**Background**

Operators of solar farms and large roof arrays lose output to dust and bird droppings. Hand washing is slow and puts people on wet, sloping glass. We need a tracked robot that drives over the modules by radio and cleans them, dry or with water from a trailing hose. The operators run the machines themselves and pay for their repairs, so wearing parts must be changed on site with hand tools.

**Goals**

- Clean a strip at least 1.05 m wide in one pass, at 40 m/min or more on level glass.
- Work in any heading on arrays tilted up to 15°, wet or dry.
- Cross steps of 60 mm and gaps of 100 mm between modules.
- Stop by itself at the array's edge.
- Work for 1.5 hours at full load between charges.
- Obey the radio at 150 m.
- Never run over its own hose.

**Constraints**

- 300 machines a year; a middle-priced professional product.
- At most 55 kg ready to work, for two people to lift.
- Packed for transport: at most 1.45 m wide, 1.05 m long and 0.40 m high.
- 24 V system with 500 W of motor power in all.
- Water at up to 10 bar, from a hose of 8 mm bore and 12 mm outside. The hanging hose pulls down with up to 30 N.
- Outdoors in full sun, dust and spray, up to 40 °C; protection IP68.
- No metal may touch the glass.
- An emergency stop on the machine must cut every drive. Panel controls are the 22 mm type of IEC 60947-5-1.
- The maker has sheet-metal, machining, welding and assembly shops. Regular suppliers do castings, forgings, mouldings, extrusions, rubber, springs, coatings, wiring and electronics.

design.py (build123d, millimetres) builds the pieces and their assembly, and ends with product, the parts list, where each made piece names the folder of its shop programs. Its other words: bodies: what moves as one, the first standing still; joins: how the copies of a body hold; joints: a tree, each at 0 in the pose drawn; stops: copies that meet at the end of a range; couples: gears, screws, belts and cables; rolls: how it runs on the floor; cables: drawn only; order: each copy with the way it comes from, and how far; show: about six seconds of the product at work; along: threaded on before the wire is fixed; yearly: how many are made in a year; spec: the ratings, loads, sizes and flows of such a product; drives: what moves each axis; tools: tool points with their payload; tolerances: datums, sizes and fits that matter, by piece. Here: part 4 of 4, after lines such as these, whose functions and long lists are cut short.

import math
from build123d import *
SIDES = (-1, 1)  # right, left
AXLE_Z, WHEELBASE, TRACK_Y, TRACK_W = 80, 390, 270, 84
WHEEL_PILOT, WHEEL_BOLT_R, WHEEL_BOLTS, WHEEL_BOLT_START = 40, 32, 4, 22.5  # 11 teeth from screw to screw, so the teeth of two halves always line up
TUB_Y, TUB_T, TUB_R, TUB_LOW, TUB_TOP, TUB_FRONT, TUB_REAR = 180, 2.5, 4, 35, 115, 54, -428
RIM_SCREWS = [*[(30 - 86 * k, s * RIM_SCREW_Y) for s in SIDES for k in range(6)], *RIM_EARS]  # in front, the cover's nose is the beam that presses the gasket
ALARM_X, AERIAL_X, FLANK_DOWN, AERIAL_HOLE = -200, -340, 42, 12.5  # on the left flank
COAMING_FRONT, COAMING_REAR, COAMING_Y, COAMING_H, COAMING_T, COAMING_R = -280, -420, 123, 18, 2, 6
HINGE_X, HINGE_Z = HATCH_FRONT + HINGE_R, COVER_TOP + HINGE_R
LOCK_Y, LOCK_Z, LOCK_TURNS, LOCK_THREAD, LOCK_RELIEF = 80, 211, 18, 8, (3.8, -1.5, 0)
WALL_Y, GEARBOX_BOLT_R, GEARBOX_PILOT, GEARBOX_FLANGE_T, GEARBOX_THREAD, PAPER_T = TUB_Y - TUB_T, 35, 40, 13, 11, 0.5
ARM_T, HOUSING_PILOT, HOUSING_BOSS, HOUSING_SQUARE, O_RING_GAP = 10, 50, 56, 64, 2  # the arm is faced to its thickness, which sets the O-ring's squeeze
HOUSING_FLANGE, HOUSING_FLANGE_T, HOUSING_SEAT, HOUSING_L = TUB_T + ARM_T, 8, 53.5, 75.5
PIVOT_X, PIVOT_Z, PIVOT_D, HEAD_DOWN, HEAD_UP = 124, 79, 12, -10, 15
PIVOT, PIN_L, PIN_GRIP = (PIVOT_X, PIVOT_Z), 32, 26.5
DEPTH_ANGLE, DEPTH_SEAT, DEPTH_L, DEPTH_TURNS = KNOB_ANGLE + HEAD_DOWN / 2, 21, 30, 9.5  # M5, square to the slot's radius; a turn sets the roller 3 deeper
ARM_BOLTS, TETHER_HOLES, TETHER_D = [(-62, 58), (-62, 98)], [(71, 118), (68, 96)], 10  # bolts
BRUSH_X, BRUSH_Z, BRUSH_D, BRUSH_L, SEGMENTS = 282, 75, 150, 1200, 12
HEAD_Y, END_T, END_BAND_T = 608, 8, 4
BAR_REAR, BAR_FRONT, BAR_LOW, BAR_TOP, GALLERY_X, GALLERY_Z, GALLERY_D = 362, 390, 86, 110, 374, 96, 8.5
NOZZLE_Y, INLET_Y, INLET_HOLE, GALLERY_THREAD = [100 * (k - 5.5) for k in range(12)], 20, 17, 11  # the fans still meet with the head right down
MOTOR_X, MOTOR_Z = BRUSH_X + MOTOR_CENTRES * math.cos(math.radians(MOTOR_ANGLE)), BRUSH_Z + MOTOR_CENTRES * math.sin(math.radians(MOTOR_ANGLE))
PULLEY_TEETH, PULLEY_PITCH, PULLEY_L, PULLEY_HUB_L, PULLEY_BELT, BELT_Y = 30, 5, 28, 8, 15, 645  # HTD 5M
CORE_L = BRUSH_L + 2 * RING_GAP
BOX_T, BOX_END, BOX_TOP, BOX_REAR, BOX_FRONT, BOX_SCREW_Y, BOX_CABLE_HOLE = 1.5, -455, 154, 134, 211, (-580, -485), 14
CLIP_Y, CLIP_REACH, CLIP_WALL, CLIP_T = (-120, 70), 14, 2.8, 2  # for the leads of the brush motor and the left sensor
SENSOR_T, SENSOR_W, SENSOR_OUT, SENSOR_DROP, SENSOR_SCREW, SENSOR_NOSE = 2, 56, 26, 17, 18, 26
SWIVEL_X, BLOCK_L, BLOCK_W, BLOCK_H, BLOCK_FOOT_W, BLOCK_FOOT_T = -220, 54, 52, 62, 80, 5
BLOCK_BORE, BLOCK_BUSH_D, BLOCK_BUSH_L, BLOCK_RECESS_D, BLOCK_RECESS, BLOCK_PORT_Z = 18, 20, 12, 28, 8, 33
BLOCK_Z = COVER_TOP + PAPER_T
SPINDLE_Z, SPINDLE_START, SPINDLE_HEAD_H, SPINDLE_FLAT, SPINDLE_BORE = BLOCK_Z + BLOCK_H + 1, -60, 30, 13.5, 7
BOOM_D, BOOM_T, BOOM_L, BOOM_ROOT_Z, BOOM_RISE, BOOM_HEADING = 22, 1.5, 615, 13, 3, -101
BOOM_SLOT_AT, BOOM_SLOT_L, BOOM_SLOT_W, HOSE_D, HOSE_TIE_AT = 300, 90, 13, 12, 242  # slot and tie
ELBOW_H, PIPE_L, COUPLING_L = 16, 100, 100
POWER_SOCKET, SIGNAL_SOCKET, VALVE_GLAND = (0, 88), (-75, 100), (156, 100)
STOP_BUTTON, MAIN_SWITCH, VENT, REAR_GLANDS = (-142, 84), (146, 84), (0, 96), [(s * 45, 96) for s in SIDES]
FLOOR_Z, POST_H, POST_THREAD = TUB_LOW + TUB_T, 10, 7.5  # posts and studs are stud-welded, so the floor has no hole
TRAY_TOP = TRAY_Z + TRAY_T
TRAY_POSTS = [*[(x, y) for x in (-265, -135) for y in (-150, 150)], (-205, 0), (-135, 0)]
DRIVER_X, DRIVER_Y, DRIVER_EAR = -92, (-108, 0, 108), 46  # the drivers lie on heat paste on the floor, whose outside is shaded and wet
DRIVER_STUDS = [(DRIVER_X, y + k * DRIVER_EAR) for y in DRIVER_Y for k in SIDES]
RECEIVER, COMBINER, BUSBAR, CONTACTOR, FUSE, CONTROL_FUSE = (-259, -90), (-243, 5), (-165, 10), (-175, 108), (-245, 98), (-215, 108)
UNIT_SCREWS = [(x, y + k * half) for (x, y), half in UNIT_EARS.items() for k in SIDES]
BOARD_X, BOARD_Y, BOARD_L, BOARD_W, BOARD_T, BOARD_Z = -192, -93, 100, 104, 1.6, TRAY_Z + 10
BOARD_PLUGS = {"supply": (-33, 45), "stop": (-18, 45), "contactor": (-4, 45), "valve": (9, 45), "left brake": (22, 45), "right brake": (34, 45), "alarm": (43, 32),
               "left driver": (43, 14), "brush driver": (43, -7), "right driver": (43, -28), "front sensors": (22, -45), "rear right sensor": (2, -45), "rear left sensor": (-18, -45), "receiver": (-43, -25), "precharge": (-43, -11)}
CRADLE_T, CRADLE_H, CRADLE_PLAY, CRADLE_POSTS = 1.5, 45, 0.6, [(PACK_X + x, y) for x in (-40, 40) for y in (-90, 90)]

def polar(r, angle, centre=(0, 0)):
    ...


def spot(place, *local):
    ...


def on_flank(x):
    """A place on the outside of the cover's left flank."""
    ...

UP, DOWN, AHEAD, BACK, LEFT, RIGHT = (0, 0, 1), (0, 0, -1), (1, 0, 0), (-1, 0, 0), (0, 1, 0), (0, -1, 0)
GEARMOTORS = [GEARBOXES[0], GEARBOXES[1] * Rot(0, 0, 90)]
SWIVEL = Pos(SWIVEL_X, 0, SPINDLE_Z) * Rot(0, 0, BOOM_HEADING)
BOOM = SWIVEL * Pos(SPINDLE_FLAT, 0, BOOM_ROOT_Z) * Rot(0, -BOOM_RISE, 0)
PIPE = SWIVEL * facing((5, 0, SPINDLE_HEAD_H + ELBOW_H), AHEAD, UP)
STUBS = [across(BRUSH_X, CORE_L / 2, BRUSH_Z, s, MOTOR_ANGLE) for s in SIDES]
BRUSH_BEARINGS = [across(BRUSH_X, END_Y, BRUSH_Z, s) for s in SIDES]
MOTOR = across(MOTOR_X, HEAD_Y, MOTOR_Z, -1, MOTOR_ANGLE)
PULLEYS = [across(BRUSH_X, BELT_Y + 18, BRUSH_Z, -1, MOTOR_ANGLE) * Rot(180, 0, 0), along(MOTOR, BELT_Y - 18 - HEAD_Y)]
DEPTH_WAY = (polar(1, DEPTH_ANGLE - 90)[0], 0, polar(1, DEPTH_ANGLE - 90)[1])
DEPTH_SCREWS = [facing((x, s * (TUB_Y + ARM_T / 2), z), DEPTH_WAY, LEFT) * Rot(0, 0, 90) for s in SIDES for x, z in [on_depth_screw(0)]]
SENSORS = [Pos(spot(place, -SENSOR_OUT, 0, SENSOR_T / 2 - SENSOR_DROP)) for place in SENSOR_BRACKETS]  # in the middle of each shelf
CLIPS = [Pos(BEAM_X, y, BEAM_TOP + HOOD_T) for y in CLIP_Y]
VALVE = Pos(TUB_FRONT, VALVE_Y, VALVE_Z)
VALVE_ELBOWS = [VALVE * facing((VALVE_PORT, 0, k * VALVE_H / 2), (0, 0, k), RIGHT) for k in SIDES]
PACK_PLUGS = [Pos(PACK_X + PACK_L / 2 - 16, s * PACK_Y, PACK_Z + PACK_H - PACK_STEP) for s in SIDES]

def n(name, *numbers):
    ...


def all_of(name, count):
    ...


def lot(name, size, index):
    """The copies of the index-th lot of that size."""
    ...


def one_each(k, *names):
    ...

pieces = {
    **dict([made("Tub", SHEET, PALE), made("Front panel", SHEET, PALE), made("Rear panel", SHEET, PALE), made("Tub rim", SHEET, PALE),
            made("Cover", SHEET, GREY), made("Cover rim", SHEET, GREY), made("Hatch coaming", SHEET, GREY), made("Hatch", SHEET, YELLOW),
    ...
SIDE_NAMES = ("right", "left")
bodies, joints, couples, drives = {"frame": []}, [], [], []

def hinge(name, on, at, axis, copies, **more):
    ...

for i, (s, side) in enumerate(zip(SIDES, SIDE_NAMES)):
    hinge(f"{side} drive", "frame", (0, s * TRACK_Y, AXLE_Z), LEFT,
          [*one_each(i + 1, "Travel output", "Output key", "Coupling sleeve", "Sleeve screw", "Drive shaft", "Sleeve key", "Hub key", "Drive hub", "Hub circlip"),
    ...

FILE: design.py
HEAD_COPIES = {"Head lug": 2, "Lug foot": 2, "Foot screw": 4, "Lug screw": 4, "Head pin": 2, "Pin washer": 2, "R-clip": 2, "Saddle pin": 4, "Depth knob": 2, "Head beam": 1, "Beam dowel": 2, "Skid": 2, "Skid screw": 6, "Nose skid": 2, "Nose limiter": 6,
               "Drive end plate": 1, "Idle end plate": 1, "Beam screw": 4, "Spray bar": 1, "Bar screw": 6, "Gallery plug": 2, "Nozzle": len(NOZZLE_Y), "Strip holder": 1, "Strip bristles": 1, "Strip screw": 7,
               "Hood": 1, "Hood cap": 2, "Band screw": 6, "Cap screw": 2, "Lip screw": 6, "Hood screw": 2, "Motor lead clip": 1, "Sensor lead clip": 1, "Clip screw": 2,
               "Handle bracket": 2, "Bracket screw": 4, "Handle": 2, "Handle screw": 4, "Brush bearing housing": 2, "Bearing screw": 4, "Brush gearbox": 1, "Brush motor": 1,
               "Motor washer": 4, "Motor screw": 4, "Brush belt": 1, "Cover post": 1, "Cover pin": 2, "Drive cover gasket": 1, "Drive cover band": 1,
               "Drive cover face": 1, "Drive cover screw": 1, "Motor box": 1, "Box screw": 2, "Grommet": 1, "Sensor bracket": 2, "Sensor screw": 4, "Edge sensor": 2, "Sensor nut": 4}
hinge("head", "frame", (PIVOT_X, 0, PIVOT_Z), RIGHT, [*[copy for name, count in HEAD_COPIES.items() for copy in all_of(name, count)], "Tube fitting-2"],
      range=[HEAD_DOWN, HEAD_UP], after={f"{side} depth": 360 * DEPTH_TURNS for side in SIDE_NAMES}, holds_by="load")  # the knobs rest on the depth screws, wherever these are set
for i, side in enumerate(SIDE_NAMES):
    bodies[f"{side} depth"] = [f"Depth screw-{i + 1}"]
    joints.append({"name": f"{side} depth", "type": "screw", "on": "frame", "moves": f"{side} depth", "at": list(spot(DEPTH_SCREWS[i], 0, 0, DEPTH_SEAT)), "axis": list(DEPTH_WAY), "pitch": 0.8,
                   "range": [0, 360 * DEPTH_TURNS], "holds_by": [f"Depth screw-{i + 1}", f"Depth nut-{i + 1}"]})
hinge("brush", "head", (BRUSH_X, 0, BRUSH_Z), LEFT, [*one_each(1, "Roller core", "Drive stub", "Idle stub", "Roller key", "Pulley", "Pulley screw"), "Spring pin-1",
                                                      *all_of("Bristle segment", SEGMENTS), *all_of("Roller ring", 2), *all_of("Brush bearing insert", 2), *all_of("Insert screw", 2)])
hinge("brush drive", "head", (MOTOR_X, -BELT_Y, MOTOR_Z), LEFT, ["Brush output-1", "Motor key-1", "Pulley-2", "Pulley screw-2"])
couples.append({"follows": "brush", "drive": "brush drive", "between": ["Pulley-1", "Pulley-2"], "belt": "Brush belt-1"})
drives.append({"joint": "brush drive", "by": ["Brush gearbox-1", "Brush output-1"], "rated": 6, "peak": 12, "speed": 1800, "brake": False})
hinge("boom", "frame", (SWIVEL_X, 0, SPINDLE_Z), DOWN, [*one_each(1, "Swivel spindle", "Spindle circlip", "Boom", "Boom bush", "Hose tie", "Swivel elbow", "Pipe nipple", "Hose coupling"), *all_of("Spindle O-ring", 2)], holds_by="load")
for i, (s, side) in enumerate(zip(SIDES, SIDE_NAMES)):
    bodies[f"{side} lock"] = [f"Thumb screw-{i + 1}"]
    joints.append({"name": f"{side} lock", "type": "screw", "on": "frame", "moves": f"{side} lock", "at": [COAMING_REAR, s * LOCK_Y, LOCK_Z], "axis": list(BACK), "pitch": 0.8, "range": [0, 360 * LOCK_TURNS], "comes_out": True})
hinge("hatch", "frame", (HINGE_X, 0, HINGE_Z), LEFT, ["Hatch-1", "Hatch pad-1", *all_of("Hinge leaf", 2), *all_of("Hatch screw", 4), *all_of("Hatch clinch nut", 4)],
      range=[0, 90], after={"right lock": 360 * LOCK_TURNS, "left lock": 360 * LOCK_TURNS, "boom": -30}, holds_by=["Hinge base-1", "Hinge leaf-1"])

FLOOR_STUDS = [*all_of("Floor standoff", len(TRAY_POSTS + CRADLE_POSTS)), *all_of("Driver stud", len(DRIVER_STUDS))]
joins = [  # seams are welded by TIG, studs by capacitor discharge
    *[[a, b, "weld"] for a, b in (("Front panel-1", "Tub-1"), ("Rear panel-1", "Tub-1"), ("Tub rim-1", "Tub-1"), ("Tub rim-1", "Front panel-1"), ("Tub rim-1", "Rear panel-1"), ("Cover-1", "Cover rim-1"),
                                  ("Hatch coaming-1", "Cover-1"), ("Backing plate-1", "Cover-1"), ("Hood cap-1", "Hood-1"), ("Hood cap-2", "Hood-1"), ("Boom-1", "Swivel spindle-1"), ("Drive cover band-1", "Drive cover face-1"))],
    *[[copy, "Tub-1", "weld"] for copy in FLOOR_STUDS],
    *[[copy, host, "press"] for name, count, host in (("Rim standoff", len(RIM_SCREWS), "Tub rim-1"), ("Cover clinch nut", 4, "Cover-1"), ("Hatch clinch nut", 4, "Hatch-1"), ("Lock nut", 2, "Hatch coaming-1"), ("Block nut", 4, "Backing plate-1"),
                                                     ("Board standoff", 4, "Electronics tray-1"), ("Tray clinch nut", len(UNIT_SCREWS), "Electronics tray-1"))
      for copy in all_of(name, count)],  # these are clinched: the sheet flows into a groove under their knurl
    *[[copy, f"{host}-{k + 1}", "press"] for name, host, size, count in (("Drive bearing inner", "Drive shaft", 2, 2), ("Idler bearing outer", "Idler hub", 2, 2), ("Roller bearing outer", "Road roller", 2, 8),
                                                                        ("Shaft seal", "Drive housing", 1, 2), ("Cover pin", "Drive end plate", 2, 1), ("Spring pin", "Drive stub", 1, 1),
                                                                        ("Wheel limiter", "Wheel half", WHEEL_BOLTS, 8), ("Nose limiter", "Nose skid", 3, 2), ("Saddle pin", "Head lug", 2, 2), ("Beam dowel", "Head beam", 2, 1), ("Arm clinch nut", "Sensor arm", 2, 2),
                                                                        ("Boom bush", "Boom", 1, 1), ("Upper bush", "Swivel block", 1, 1), ("Lower bush", "Swivel block", 1, 1))
      for k in range(count) for copy in lot(name, size, k)],
    *[[f"Pack plug-{k}", f"Battery pack-{k}", "press"] for k in (1, 2)],  # plugged in by hand and held by its sprung contacts
    ["Valve coil-1", "Valve body-1", "press"],  # the valve is sold with its coil held on by a nut
    ["Hose tie-1", "Boom-1", "tie"],
    ["Hatch pad-1", "Hatch-1", "glue"], ["Battery pad-1", "Battery cradle-1", "glue"],
]


def put(copies, way=None, travel=40):
    step = {"put": [copies] if isinstance(copies, str) else copies}
    return step if way is None else {**step, "from": list(way), "travel": travel}


def lowered(copies, *moves):
    """Small things that go down into the open tub and then, by these moves backward, to their place."""
    return {"put": [copies] if isinstance(copies, str) else copies, "path": [*[list(move) for move in moves], [0, 0, 120]]}


def group(name, steps, way, travel):
    return [{"group": name, "steps": steps}, put(f"@{name}", way, travel)]


def way_of(place, local):
    return tuple(round(v, 4) for v in (place * Pos(*local)).position - place.position)


def track_unit(i):
    s, side, k = SIDES[i], SIDE_NAMES[i], i + 1
    out, inward = (0, s, 0), (0, -s, 0)

    def bearing(name, number):
        return one_each(number, f"{name} bearing inner", f"{name} bearing outer")

    def wheel(j):
        return [step for half, way in ((2 * j, out), (2 * j + 1, inward))
                for step in (*group(f"wheel half {half + 1}", [put(f"Wheel half-{half + 1}"), put(lot("Wheel limiter", WHEEL_BOLTS, half), way, 50)], way, 80), put(lot("Wheel screw", WHEEL_BOLTS, half), way, 50))]

    frame = [put(f"Inner plate-{k}"), put(lot("Plate spacer", 4, i), out), put(lot("Inner spacer screw", 4, i), inward),
             *group(f"{side} sensor arm", [put(f"Sensor arm-{k}"), put(lot("Arm clinch nut", 2, i), AHEAD, 20)], inward, 30), put(lot("Sensor arm screw", 2, i), inward)]
    for j in range(4 * i + 1, 4 * i + 5):
        frame += group(f"road roller {j}", [put(f"Roller axle-{j}"), put(bearing("Roller", 2 * j - 1), inward), put(f"Road roller-{j}", out, 100), put(bearing("Roller", 2 * j), out),
                                            put(f"Roller spacer-{2 * j - 1}", inward), put(f"Roller spacer-{2 * j}", out)], out, 40)
    return [
        put(f"Head arm-{k}", out), lowered(lot("Arm screw", 2, i), (0, -30 * s, 0)), put(f"Depth nut-{k}", DEPTH_WAY), put(f"Depth screw-{k}", DEPTH_WAY),
        put(f"Housing O-ring-{k}", out, 70), put(f"Drive housing-{k}", out, 80),
        {"group": f"{side} gearmotor", "steps": [put(one_each(k, "Travel gearbox", "Travel motor", "Travel brake", "Travel output")), put(f"Gearbox gasket-{k}", out), put(f"Output key-{k}", AHEAD)]},
        lowered(f"@{side} gearmotor", (0, -35 * s, 0)), put(lot("Gearbox screw", 4, i), out, 70),
        put(lot("Frame standoff", 4, i), out), lowered(lot("Standoff screw", 4, i), (0, -35 * s, 0)),
        *group(f"{side} track frame", [*frame, put(lot("Axle screw", 4, i), inward)], out, 60), put(lot("Frame screw", 4, i), out, 130),
        *group(f"{side} shaft", [put(f"Drive shaft-{k}"), put(bearing("Drive", 2 * k - 1), inward), put(f"Sleeve key-{k}", AHEAD),
                                 put(f"Coupling sleeve-{k}", inward), put(f"Sleeve screw-{k}", BACK)], out, 120),
        put(f"Housing circlip-{k}", out, 80), put(f"Shaft seal-{k}", out, 80), put(f"Hub key-{k}", AHEAD, 50),
        *group(f"{side} drive wheel", [put(f"Drive hub-{k}"), *wheel(2 * i)], out, 100), put(f"Hub circlip-{k}", out), put(bearing("Drive", 2 * k), out),
        *group(f"{side} idler wheel", [put(f"Idler axle-{k}"), put(bearing("Idler", 2 * k - 1), inward, 70), put(f"Idler hub-{k}", out, 100), put(bearing("Idler", 2 * k), out, 70),
                                       put(f"Idler spacer-{2 * k - 1}", inward, 60), put(f"Idler spacer-{2 * k}", out, 60), *wheel(2 * i + 1)], out, 130),
        *[{"put": [f"{name}-{2 * k - 1}"], "path": [[0, -14 * s, 0], [-90, 0, 0]]} for name in ("Axle washer", "Axle nut")],
        put(f"Track-{k}", out, 120),  # with the idler pushed to the front of its slot
        *group(f"{side} outer plate", [put(f"{side.title()} outer plate-1"), put(f"Outer housing-{k}", inward), put(lot("Housing screw", 4, i), out)], out, 60),
        put(lot("Outer spacer screw", 4, i), out), put(lot("Tension screw", 2, i), BACK, 70), put(f"Axle washer-{2 * k}", out), put(f"Axle nut-{2 * k}", out)]


def sensor_unit(k):
    return [put(f"Sensor bracket-{k}", BACK), put(lot("Sensor screw", 2, k - 1), BACK, 50),
            *group(f"sensor {k}", [put(f"Edge sensor-{k}"), put(f"Sensor nut-{2 * k - 1}", UP, 50)], UP, 60), put(f"Sensor nut-{2 * k}", DOWN, 30)]


def end_plate_unit(i):
    name, out = ("Drive end plate", "Idle end plate")[i], (0, SIDES[i], 0)
    return [*group(name.lower(), [put(f"{name}-1"), put(f"Skid-{i + 1}", LEFT), put(lot("Skid screw", 3, i), LEFT)], out, 80), put(lot("Beam screw", 2, i), out)]


def nose_unit(i):
    out = (0, SIDES[i], 0)
    return [*group(f"nose skid {i + 1}", [put(f"Nose skid-{i + 1}"), put(lot("Nose limiter", 3, i), out)], out, 40), put(lot("Bar screw", 3, i), out)]


def head_end(i):
    out = (0, SIDES[i], 0)
    return [put(lot("Band screw", 3, i), out), put(f"Cap screw-{i + 1}", out), put(one_each(i + 1, "Brush bearing housing", "Brush bearing insert"), out, 60),
            put(lot("Bearing screw", 2, i), out, 60), put(f"Insert screw-{i + 1}", way_of(BRUSH_BEARINGS[i], LEFT), 30)]


FLANK_OUT, FLANK_IN, ALONG_BOOM = way_of(on_flank(0), UP), way_of(on_flank(0), DOWN), way_of(SWIVEL, AHEAD)
swivel_steps = [
    put("Swivel block-1"), put("Lower bush-1", DOWN), put("Tube fitting-1", AHEAD),
    *group("boom", [put("Swivel spindle-1"), put("Boom-1", ALONG_BOOM), put("Boom bush-1", way_of(BOOM, AHEAD)),
                    put("Upper bush-1", DOWN, 70), put("Spindle O-ring-2", DOWN, 60), put("Spindle O-ring-1", DOWN),  # the spindle's head presses the bush home, so no O-ring passes through it
                    put("Swivel elbow-1", UP), put("Pipe nipple-1", ALONG_BOOM, 20), put("Hose coupling-1", ALONG_BOOM, 20), {"put": ["Hose tie-1"], "in_place": "tied"}], UP, 80),
    put("Spindle circlip-1", DOWN)]
cover_steps = [
    put("Cover rim-1"), put("Cover-1", UP), put("Hatch coaming-1", UP), put("Backing plate-1", DOWN, 100),
    put([*all_of("Cover clinch nut", 4), *all_of("Block nut", 4)], DOWN, 100), put(all_of("Lock nut", 2), AHEAD, 20),
    put("Alarm-1", FLANK_OUT, 60), put("Panel nut-2", FLANK_IN, 50), put("Aerial-1", FLANK_OUT), put("Gland nut-6", FLANK_IN, 20),
    put("Block gasket-1", UP), *group("swivel", swivel_steps, UP, 40), put(all_of("Block screw", 4), UP, 40)]
roller_steps = [
    put("Roller core-1"), put("Drive stub-1", RIGHT, 50), put("Spring pin-1", way_of(STUBS[0], AHEAD)), put("Roller ring-1", LEFT, CORE_L + 10),
    *[put(f"Bristle segment-{k}", LEFT, k * BRUSH_L / SEGMENTS + 10) for k in range(SEGMENTS, 0, -1)], put("Roller ring-2", LEFT), put("Idle stub-1", LEFT, 50)]
head_steps = [
    put("Head beam-1"), put("Beam dowel-1", RIGHT), put("Beam dowel-2", LEFT),
    *[step for k in (1, 2) for step in group(f"lug {k}", [put(f"Head lug-{k}"), put(lot("Saddle pin", 2, k - 1), (0, SIDES[k - 1], 0)), put(f"Lug foot-{k}", AHEAD), put(lot("Foot screw", 2, k - 1), AHEAD)], BACK, 40)],
    put(all_of("Lug screw", 4), BACK, 100), *sensor_unit(1), *sensor_unit(2), *end_plate_unit(1),
    *group("spray bar", [put("Spray bar-1"), put("Gallery plug-1", RIGHT), put("Gallery plug-2", LEFT), put(all_of("Nozzle", len(NOZZLE_Y)), DOWN),
                         put("Strip holder-1", AHEAD), put(all_of("Strip screw", 7), AHEAD), put("Strip bristles-1", RIGHT, 2 * HEAD_Y + 20)], AHEAD, 40), *nose_unit(1),
    *group("roller", roller_steps, RIGHT, 60), *group("hood", [put("Hood-1"), put("Hood cap-1", RIGHT), put("Hood cap-2", LEFT)], UP, 120),
    put(all_of("Lip screw", 6), UP), put([*all_of("Hood screw", 2), "Motor lead clip-1", "Sensor lead clip-1"], UP, 120), put(all_of("Clip screw", 2), UP, 120), put("Tube fitting-2", UP, 90),
    *end_plate_unit(0), *nose_unit(0), *head_end(0), *head_end(1),
    {"put": ["Brush gearbox-1", "Brush motor-1", "Brush output-1"], "path": [[0, 45, 0], [-80, 0, 0]]}, put(all_of("Motor washer", 4), RIGHT, 50), put(all_of("Motor screw", 4), RIGHT, 50),
    put("Roller key-1", way_of(STUBS[0], AHEAD), 20), put("Motor key-1", way_of(MOTOR, AHEAD), 20),
    *group("belt drive", [put("Brush belt-1"), put(all_of("Pulley", 2), RIGHT)], RIGHT, 50),  # the belt doesn't pass the pulleys' flanges, so the three go on together
    *[put(f"Pulley screw-{k + 1}", way_of(PULLEYS[k], LEFT)) for k in range(2)], put(["Cover post-1", *all_of("Cover pin", 2)], RIGHT, 60), put("Drive cover gasket-1", RIGHT, 60),
    *group("drive cover", [put("Drive cover face-1"), put("Drive cover band-1", LEFT)], RIGHT, 60), put("Drive cover screw-1", RIGHT),
    *group("motor box", [put("Motor box-1"), put("Grommet-1", LEFT)], BACK, 90), put(all_of("Box screw", 2), BACK),
    *[step for k in (1, 2) for step in group(f"handle {k}", [put(f"Handle bracket-{k}"), put(f"Handle-{k}", BACK), put(lot("Handle screw", 2, k - 1), AHEAD)], UP, 100)],
    put(all_of("Bracket screw", 4), UP, 100)]
order = [
    put("Tub-1"), put("Front panel-1", AHEAD), put("Rear panel-1", BACK), put("Tub rim-1", UP),
    put(FLOOR_STUDS, UP, 100), put(all_of("Rim standoff", len(RIM_SCREWS)), DOWN, 20),
    *group("valve", [put(["Valve body-1", "Valve coil-1"]), put("Tube elbow-1", DOWN), put("Tube elbow-2", UP)], AHEAD, 40), lowered(all_of("Valve screw", 2), (-30, 0, 0)),
    put(["Brush socket-1", "Sensor socket-1", "Cable gland-1"], AHEAD), put(["Panel nut-1", *n("Gland nut", 1, 2)], BACK, 30),
    put(["Stop button-1", "Main switch knob-1", "Vent-1", *n("Cable gland", 2, 3)], BACK),
    lowered("Stop contacts-1", (30, 0, 0)), lowered("Main switch-1", (30, 0, 0), (0, -20, 0)), lowered(n("Gland nut", 3, 4, 5), (30, 0, 0)),
    *track_unit(0), *track_unit(1), *sensor_unit(3), *sensor_unit(4),
    put(all_of("Motor driver", 3), UP, 100), put(all_of("Driver nut", len(DRIVER_STUDS)), UP, 100),
    *group("electronics", [put("Electronics tray-1"), put([*all_of("Board standoff", 4), *all_of("Tray clinch nut", len(UNIT_SCREWS))], DOWN), put("Control board-1", UP), put(all_of("Board screw", 4), UP),
                           put(one_each(1, "Receiver", "Pack combiner", "Distribution block", "Contactor", "Fuse holder", "Control fuse"), UP), put(all_of("Unit screw", len(UNIT_SCREWS)), UP, 70)], UP, 100),
    put(all_of("Tray screw", len(TRAY_POSTS)), UP, 100), put("Battery cradle-1", UP, 100), put(all_of("Cradle screw", 4), UP, 100), put("Battery pad-1", UP, 100),
    put("Cover gasket-1", UP, 60), *group("cover", cover_steps, UP, 60), put(all_of("Cover screw", len(RIM_SCREWS)), UP, 90),
    put(all_of("Battery pack", 2), UP, 180), put(all_of("Pack plug", 2), UP, 90),
    *group("hatch", [put("Hatch-1"), put(all_of("Hatch clinch nut", 4), BACK, 20), put("Hatch pad-1", DOWN), put([*all_of("Hinge base", 2), *all_of("Hinge leaf", 2)], AHEAD), put(all_of("Hatch screw", 4), AHEAD)], UP, 30),
    put(all_of("Hinge screw", 4), UP), put(all_of("Thumb screw", 2), BACK, 20),
    {"group": "head", "steps": head_steps}, {"put": ["@head"], "path": [[0, 0, 0.8], [100, 0, 0]]},  # it drops onto its saddle pins
    *[step for i, s in enumerate(SIDES) for step in (put(f"Head pin-{i + 1}", (0, -s, 0)), put(f"Pin washer-{i + 1}", (0, s, 0), 15), put(f"R-clip-{i + 1}", UP, 70), put(f"Depth knob-{i + 1}", (0, s, 0), 30))],
    put(["Brush plug-1", "Sensor plug-1"], AHEAD, 20)]


def cable(d, finish, body, *points):
    """Points are (place), (place, direction) or a body's name, which holds from there on; without a direction the cable runs from the point before to the next."""
    stations = []
    for point in points:
        if isinstance(point, str):
            body = point
        else:
            stations.append((body, Vector(point[0]), Vector(point[1])) if len(point) == 2 else (body, Vector(point), None))
    through = []
    for k, (owner, place, way) in enumerate(stations):
        way = (place - stations[k - 1][1]).normalized() + (stations[k + 1][1] - place).normalized() if way is None else way
        through.append([owner, [round(v, 1) for v in place], [round(v, 3) for v in way.normalized()]])
    return {"d": d, "finish": finish, "through": through}


def arch(d, finish, start, end, top):
    """A lead that rises from one terminal to height top and comes down on another."""
    way = Vector(end[0] - start[0], end[1] - start[1], 0)
    r = min(way.length / 2, top - max(start[2], end[2]))
    a, b, way = Vector(*start[:2], top), Vector(*end[:2], top), way.normalized()
    crown = [a + way * r, b - way * r] if (b - a).length > 2 * r + 5 else [(a + b) / 2]
    rise, fall = ([(tuple(p - Vector(0, 0, r)), turn)] if top - r > z + 3 else [] for p, z, turn in ((a, start[2], UP), (b, end[2], DOWN)))
    return cable(d, finish, "frame", (start, UP), *rise, *[(tuple(p), tuple(way)) for p in crown], *fall, (end, DOWN))


def on_tray(unit, x, y, z):
    return unit[0] + x, unit[1] + y, TRAY_TOP + z


def on_driver(k, x, y):
    return DRIVER_X + x, DRIVER_Y[k] + y, FLOOR_Z + 28


def plug(name):
    return BOARD_X + BOARD_PLUGS[name][0], BOARD_Y + BOARD_PLUGS[name][1], BOARD_Z + BOARD_T


def down_to(name, z=88):
    return ((*plug(name)[:2], z), DOWN), (plug(name), DOWN)


WIRE, RED, SIGNAL, HOSE = "black rubber", "red plastic", "grey plastic", "#3c3e40 plastic"
BRUSH_LEAD, SENSOR_LEAD = ([spot(place, -CLIP_REACH, y, d / 2 + CLIP_WALL + 0.1) for y in (-9, 9)] for place, d in zip(CLIPS, (8, 4)))  # either side of each clip
SENSOR_TOPS = [spot(place, 0, 0, 50 - SENSOR_NOSE) for place in SENSORS]
# Supply rails
#   24 V power, 25 A rated and 50 A for seconds: two 29 Ah packs > combiner > slow 40 A fuse > main switch > 100 A contactor > distribution block (6 mm2) > 20, 25 and 20 A fuses > three drivers (2.5 mm2);
#     the combiner keeps an emptier pack from being charged by the fuller one, and lets the motors' braking current back into the packs
#   24 V control, 1.4 A: main switch's side of the contactor > 3 A fuse beside it > control board (0.33 mm2) > contactor coil, two brakes and water valve through the stop button; alarm, four edge sensors
#   precharge, 1.3 A for 0.2 s: stop button > the board's 22 ohm and diode > 2 A fuse in the distribution block; the board closes the contactor once the drivers are charged,
#     and sounds the alarm if their voltage doesn't fall when it opens
#   5 V, 0.2 A: the board's converter > microcontroller, receiver, thermometer, 3.3 V for the tilt sensor; each driver feeds its motor's Hall sensors
# Loads
#   right and left travel motor (7.5 A, 15 A peak) and their Hall sensors: right and left driver, 7 mm leads; their brakes: the board's two brake outputs
#   brush motor (10 A, 20 A peak) and its Hall sensors: middle driver, 8 mm lead through the front panel's plug
#   edge sensors, receiver: the board's inputs; the stop button's first contact drops the contactor and lets the brakes fall in, its second breaks the drivers' enable line
#   the board slows the robot downhill, to 0.35 m/s at 16 degrees, which on wet glass stops it within 50 of the front sensors' 136; after an edge stop it lets the robot back onto the glass and creep forward at 0.1 m/s, for at most 115 without glass; it cuts the drives' power back above 55 C in the tub
cables = [
    *[cable(7, WIRE, "frame", (spot(place, 12, 0, 9), AHEAD), ((-232, s * 62, 184), AHEAD), ((-204, s * 58, 157), DOWN), ((-231, COMBINER[1] + s * 32, 130), (-1, -0.5 * s, 0)),  # long enough to lay the plug on the roof
            ((COMBINER[0] - 15, COMBINER[1] + s * 18, 102), DOWN), (on_tray(COMBINER, -15, s * 18, 22), DOWN)) for s, place in zip(SIDES, PACK_PLUGS)],
    arch(5, RED, on_tray(COMBINER, 15, 18, 22), on_tray(FUSE, 0, -20, 24), 98),
    arch(5, WIRE, on_tray(COMBINER, 15, -15, 22), on_tray(BUSBAR, -10, -25, 24), 98),
    cable(5, RED, "frame", (on_tray(FUSE, 0, 20, 24), UP), (-268, 130, 98), (-320, 138, 92), ((TUB_REAR + 55, 138, 84), BACK)),
    cable(5, RED, "frame", ((TUB_REAR + 55, 155, 84), AHEAD), (-300, 152, 104), (-218, 122, 134), (on_tray(CONTACTOR, -11, 0, 60), DOWN)),
    arch(5, RED, on_tray(CONTACTOR, 11, 0, 60), on_tray(BUSBAR, 10, 28, 24), 134),
    *[arch(6, WIRE, on_tray(BUSBAR, 0, 14 * k - 4, 24), on_driver(k + 1, -24, 20), 102 + 7 * abs(k)) for k in (-1, 0, 1)],
    cable(4, RED, "frame", (on_tray(CONTACTOR, -15, 0, 56), BACK), (on_tray(CONTROL_FUSE, 0, 8, 20), DOWN)),
    arch(1.8, RED, on_tray(CONTROL_FUSE, 0, -8, 20), plug("supply"), 116), arch(1.8, WIRE, on_tray(BUSBAR, -10, -10, 24), plug("supply"), 108), arch(1.8, RED, plug("precharge"), on_tray(BUSBAR, 10, -28, 24), 92),
    arch(4, SIGNAL, on_tray(CONTACTOR, 0, -16, 52), plug("contactor"), 124),
    *[arch(4, SIGNAL, plug(name), on_driver(k, -24, -20), top) for k, (name, top) in enumerate((("right driver", 92), ("brush driver", 116), ("left driver", 122)))],
    arch(4, SIGNAL, on_tray(RECEIVER, 0, 12, 14), plug("receiver"), 84),
    cable(4, SIGNAL, "frame", ((TUB_REAR + 48, *STOP_BUTTON), AHEAD), (-290, -134, 96), (-228, -70, 110), *down_to("stop")),
    *[cable(7, WIRE, "frame", (spot(place, *polar(35, 135), -115), (-1, 0, 1)), (-56, s * 80, 116), (on_driver(s + 1, 24, 0), DOWN)) for s, place in zip(SIDES, GEARMOTORS)],
    *[cable(4, SIGNAL, "frame", (spot(place, *polar(28, 135), -146), (-1, 0, 1)), (-60, s * 28, 126), (plug(name)[0] + 22, plug(name)[1] + 8, 116), *down_to(name))
      for s, place, name in zip(SIDES, GEARMOTORS, ("right brake", "left brake"))],
    cable(8, WIRE, "frame", ((TUB_FRONT - 13, *POWER_SOCKET), BACK), ((-42, 0, 108), BACK), (on_driver(1, 24, 0), DOWN)),

    cable(8, WIRE, "head", (spot(MOTOR, 0, 0, -142), LEFT), ((MOTOR_X, BOX_END + 15, MOTOR_Z), LEFT), ((172, -320, 112), LEFT), *[(p, LEFT) for p in BRUSH_LEAD], (168, -55, 104),
          "frame", ((TUB_FRONT + 58, *POWER_SOCKET), BACK)),
    cable(4, WIRE, "frame", ((TUB_FRONT - 13, *SIGNAL_SOCKET), BACK), (0, -88, 119), (-90, -125, 128), (-152, -138, 112), *down_to("front sensors")),
    cable(4, WIRE, "head", (SENSOR_TOPS[0], UP), ((144, -250, 132), (0.3, 1, 0)), (164, -180, 126), (158, -105, 120), "frame", ((TUB_FRONT + 45, *SIGNAL_SOCKET), BACK)),
    cable(4, WIRE, "head", (SENSOR_TOPS[1], UP), ((144, 250, 132), (0.3, -1, 0)), (164, 170, 118), *[(p, RIGHT) for p in SENSOR_LEAD[::-1]], (172, -10, 118), (150, -62, 122), "frame", ((TUB_FRONT + 45, *SIGNAL_SOCKET), BACK)),
    cable(4, WIRE, "frame", (spot(VALVE, 27, 76, -8), AHEAD), ((98, 144, 88), (0, 0.6, 0.8)), ((83, *VALVE_GLAND), BACK), ((TUB_FRONT - 10, *VALVE_GLAND), BACK),
          (0, 138, 119), (-100, 70, 136), (-172, -28, 122), *down_to("valve")),
    *[cable(4, WIRE, "frame", (top, UP), ((-505, s * 242, 130), (0.3, -s, 0)), (-488, s * 170, 118), ((-476, s * 72, 100), (0, -s, 0)), ((TUB_REAR - 24, *gland), AHEAD), ((TUB_REAR + 8, *gland), AHEAD), ((-406, gland[0] - 16, z), RIGHT),
            ((-406, -108, z + 10), RIGHT), ((-386, -128, z + 12), AHEAD), (plug(name)[0] - 24, -138, z + 10), *down_to(name))
      for s, top, gland, z, name in zip(SIDES, SENSOR_TOPS[2:], REAR_GLANDS, (98, 104), ("rear right sensor", "rear left sensor"))],
    cable(4, SIGNAL, "frame", (spot(on_flank(ALARM_X), 0, 0, -42), FLANK_IN), (-185, 60, 142), (-152, -40, 130), *down_to("alarm")),
    cable(3, WIRE, "frame", (spot(on_flank(AERIAL_X), 0, 0, -10), FLANK_IN), ((-322, 128, 146), AHEAD), ((-272, 122, 132), (1, -1, 0)), (-262, -70, 120), (on_tray(RECEIVER, 0, -12, 14), DOWN)),
    # Water: the supply hose runs through the boom; 8 mm tube leads from the swivel to the valve and on to the spray bar
    cable(HOSE_D, HOSE, "boom", (spot(PIPE, 0, 0, PIPE_L + COUPLING_L - 30), ALONG_BOOM), (spot(PIPE, 0, 0, PIPE_L + COUPLING_L), ALONG_BOOM), (spot(BOOM, HOSE_TIE_AT + 4, 0, (BOOM_D + HOSE_D) / 2), way_of(BOOM, AHEAD)),
          (spot(BOOM, BOOM_SLOT_AT + 55, 0, 0), way_of(BOOM, AHEAD)), (spot(BOOM, BOOM_L, 0, 0), way_of(BOOM, AHEAD)), spot(BOOM, BOOM_L + 70, 0, -42), spot(BOOM, BOOM_L + 170, 0, -125), (spot(BOOM, BOOM_L + 320, 0, -175), ALONG_BOOM)),
    cable(8, WIRE, "frame", ((SWIVEL_X + BLOCK_L / 2 + 8, 0, BLOCK_Z + BLOCK_PORT_Z), AHEAD), ((-160, 0, 233), AHEAD), (-90, -28, 230), (-20, -92, 206), (40, -128, 160), (88, -128, 108), (76, -88, 60),
          (spot(VALVE_ELBOWS[0], 45, 0, 14), LEFT), (spot(VALVE_ELBOWS[0], 8, 0, 14), LEFT)),
    cable(8, WIRE, "frame", (spot(VALVE_ELBOWS[1], 8, 0, 14), RIGHT), (spot(VALVE_ELBOWS[1], 30, 0, 14), RIGHT), (96, -70, 128), (146, -220, 152), "head", (205, -296, 180), (258, -280, 198), (278, -200, 200),
          (282, -60, 201), (320, 10, 196), ((GALLERY_X, INLET_Y, BAR_TOP + 32), DOWN), ((GALLERY_X, INLET_Y, BAR_TOP + 8), DOWN)),
]

product = {
    "name": "Tracked solar panel cleaning robot",
    "yearly": 300,
    "pieces": pieces,
    "bodies": bodies,
    "joins": joins,
    "joints": joints,
    "stops": [*[{"joint": "head", "at": end, "between": ["Depth knob-1", "Head arm-1"]} for end in (HEAD_DOWN, HEAD_UP)], {"joint": "hatch", "at": 90, "between": ["Hinge leaf-1", "Hinge base-1"]}],
    "couples": couples,
    "drives": drives,
    "tolerances": {"Head arm": {"general": "ISO 2768-mK", "datums": [[TUB_FRONT, AXLE_Z, 0], [*PIVOT, ARM_T / 2], [*ARM_BOLTS[0], ARM_T / 2]],  # these two faces set the housing O-ring's squeeze
                                "features": [{"at": [TUB_FRONT, AXLE_Z, ARM_T], "place": 0.05}]},
                   "Drive housing": {"general": "ISO 2768-mK", "datums": [[(HOUSING_BOSS + HOUSING_SQUARE) / 4, 0, HOUSING_FLANGE], [0, 0, HOUSING_L - 1], [*polar(GEARBOX_BOLT_R, 45), HOUSING_FLANGE + 1]],
                                     "features": [{"at": [(HOUSING_PILOT + HOUSING_BOSS) / 4, 0, TUB_T + O_RING_GAP], "place": 0.05}]}},
    "rolls": {"along": list(AHEAD), "wheels": [["right drive", "Wheel half-1"], ["left drive", "Wheel half-5"]]},  # it is the tracks round these wheels that roll on the glass
    "tools": [{"on": "Roller core-1", "at": [BRUSH_X, 0, BRUSH_Z], "payload_kg": 0}, {"on": "Boom-1", "at": [round(v) for v in spot(BOOM, BOOM_L, 0, 0)], "payload_kg": 3}],
    "cables": cables,
    "order": order,
    "show": [{"move": {"head": HEAD_UP}, "seconds": 0.6}, {"move": {"head": 0, "brush drive": -360}, "seconds": 0.6},
             {"move": {"roll": 700, "brush drive": -2520, "boom": 70}, "seconds": 2.6, "steady": True},
             {"move": {"roll": 0, "brush drive": -4320, "boom": -20}, "seconds": 2.2, "steady": True}],
    "spec": {"grams": 46900,
             "ip": 68,
             "volts": 24, "watts": 500,
             "loads": [{"on": "Boom-1", "newtons": 30, "way": list(DOWN), "at": [round(v) for v in spot(BOOM, BOOM_L, 0, 0)]},
                       {"joint": "right drive", "newton_metres": 12}, {"joint": "left drive", "newton_metres": 12}, {"joint": "brush drive", "newton_metres": 6}, {"in": "Spray bar-1", "bar": 10}],
             "flows": [{"of": "water", "bar": 10, "in": list(spot(PIPE, 0, 0, PIPE_L + 50)), "out": [SWIVEL_X + BLOCK_L / 2 + 2, 0, BLOCK_Z + BLOCK_PORT_Z], "bore": 4},
                       *[{"of": "water", "bar": 10, "in": [GALLERY_X, INLET_Y, BAR_TOP + 2], "out": [GALLERY_X, y, BAR_LOW - 5], "bore": 4} for y in (NOZZLE_Y[0], NOZZLE_Y[-1])]]},
}
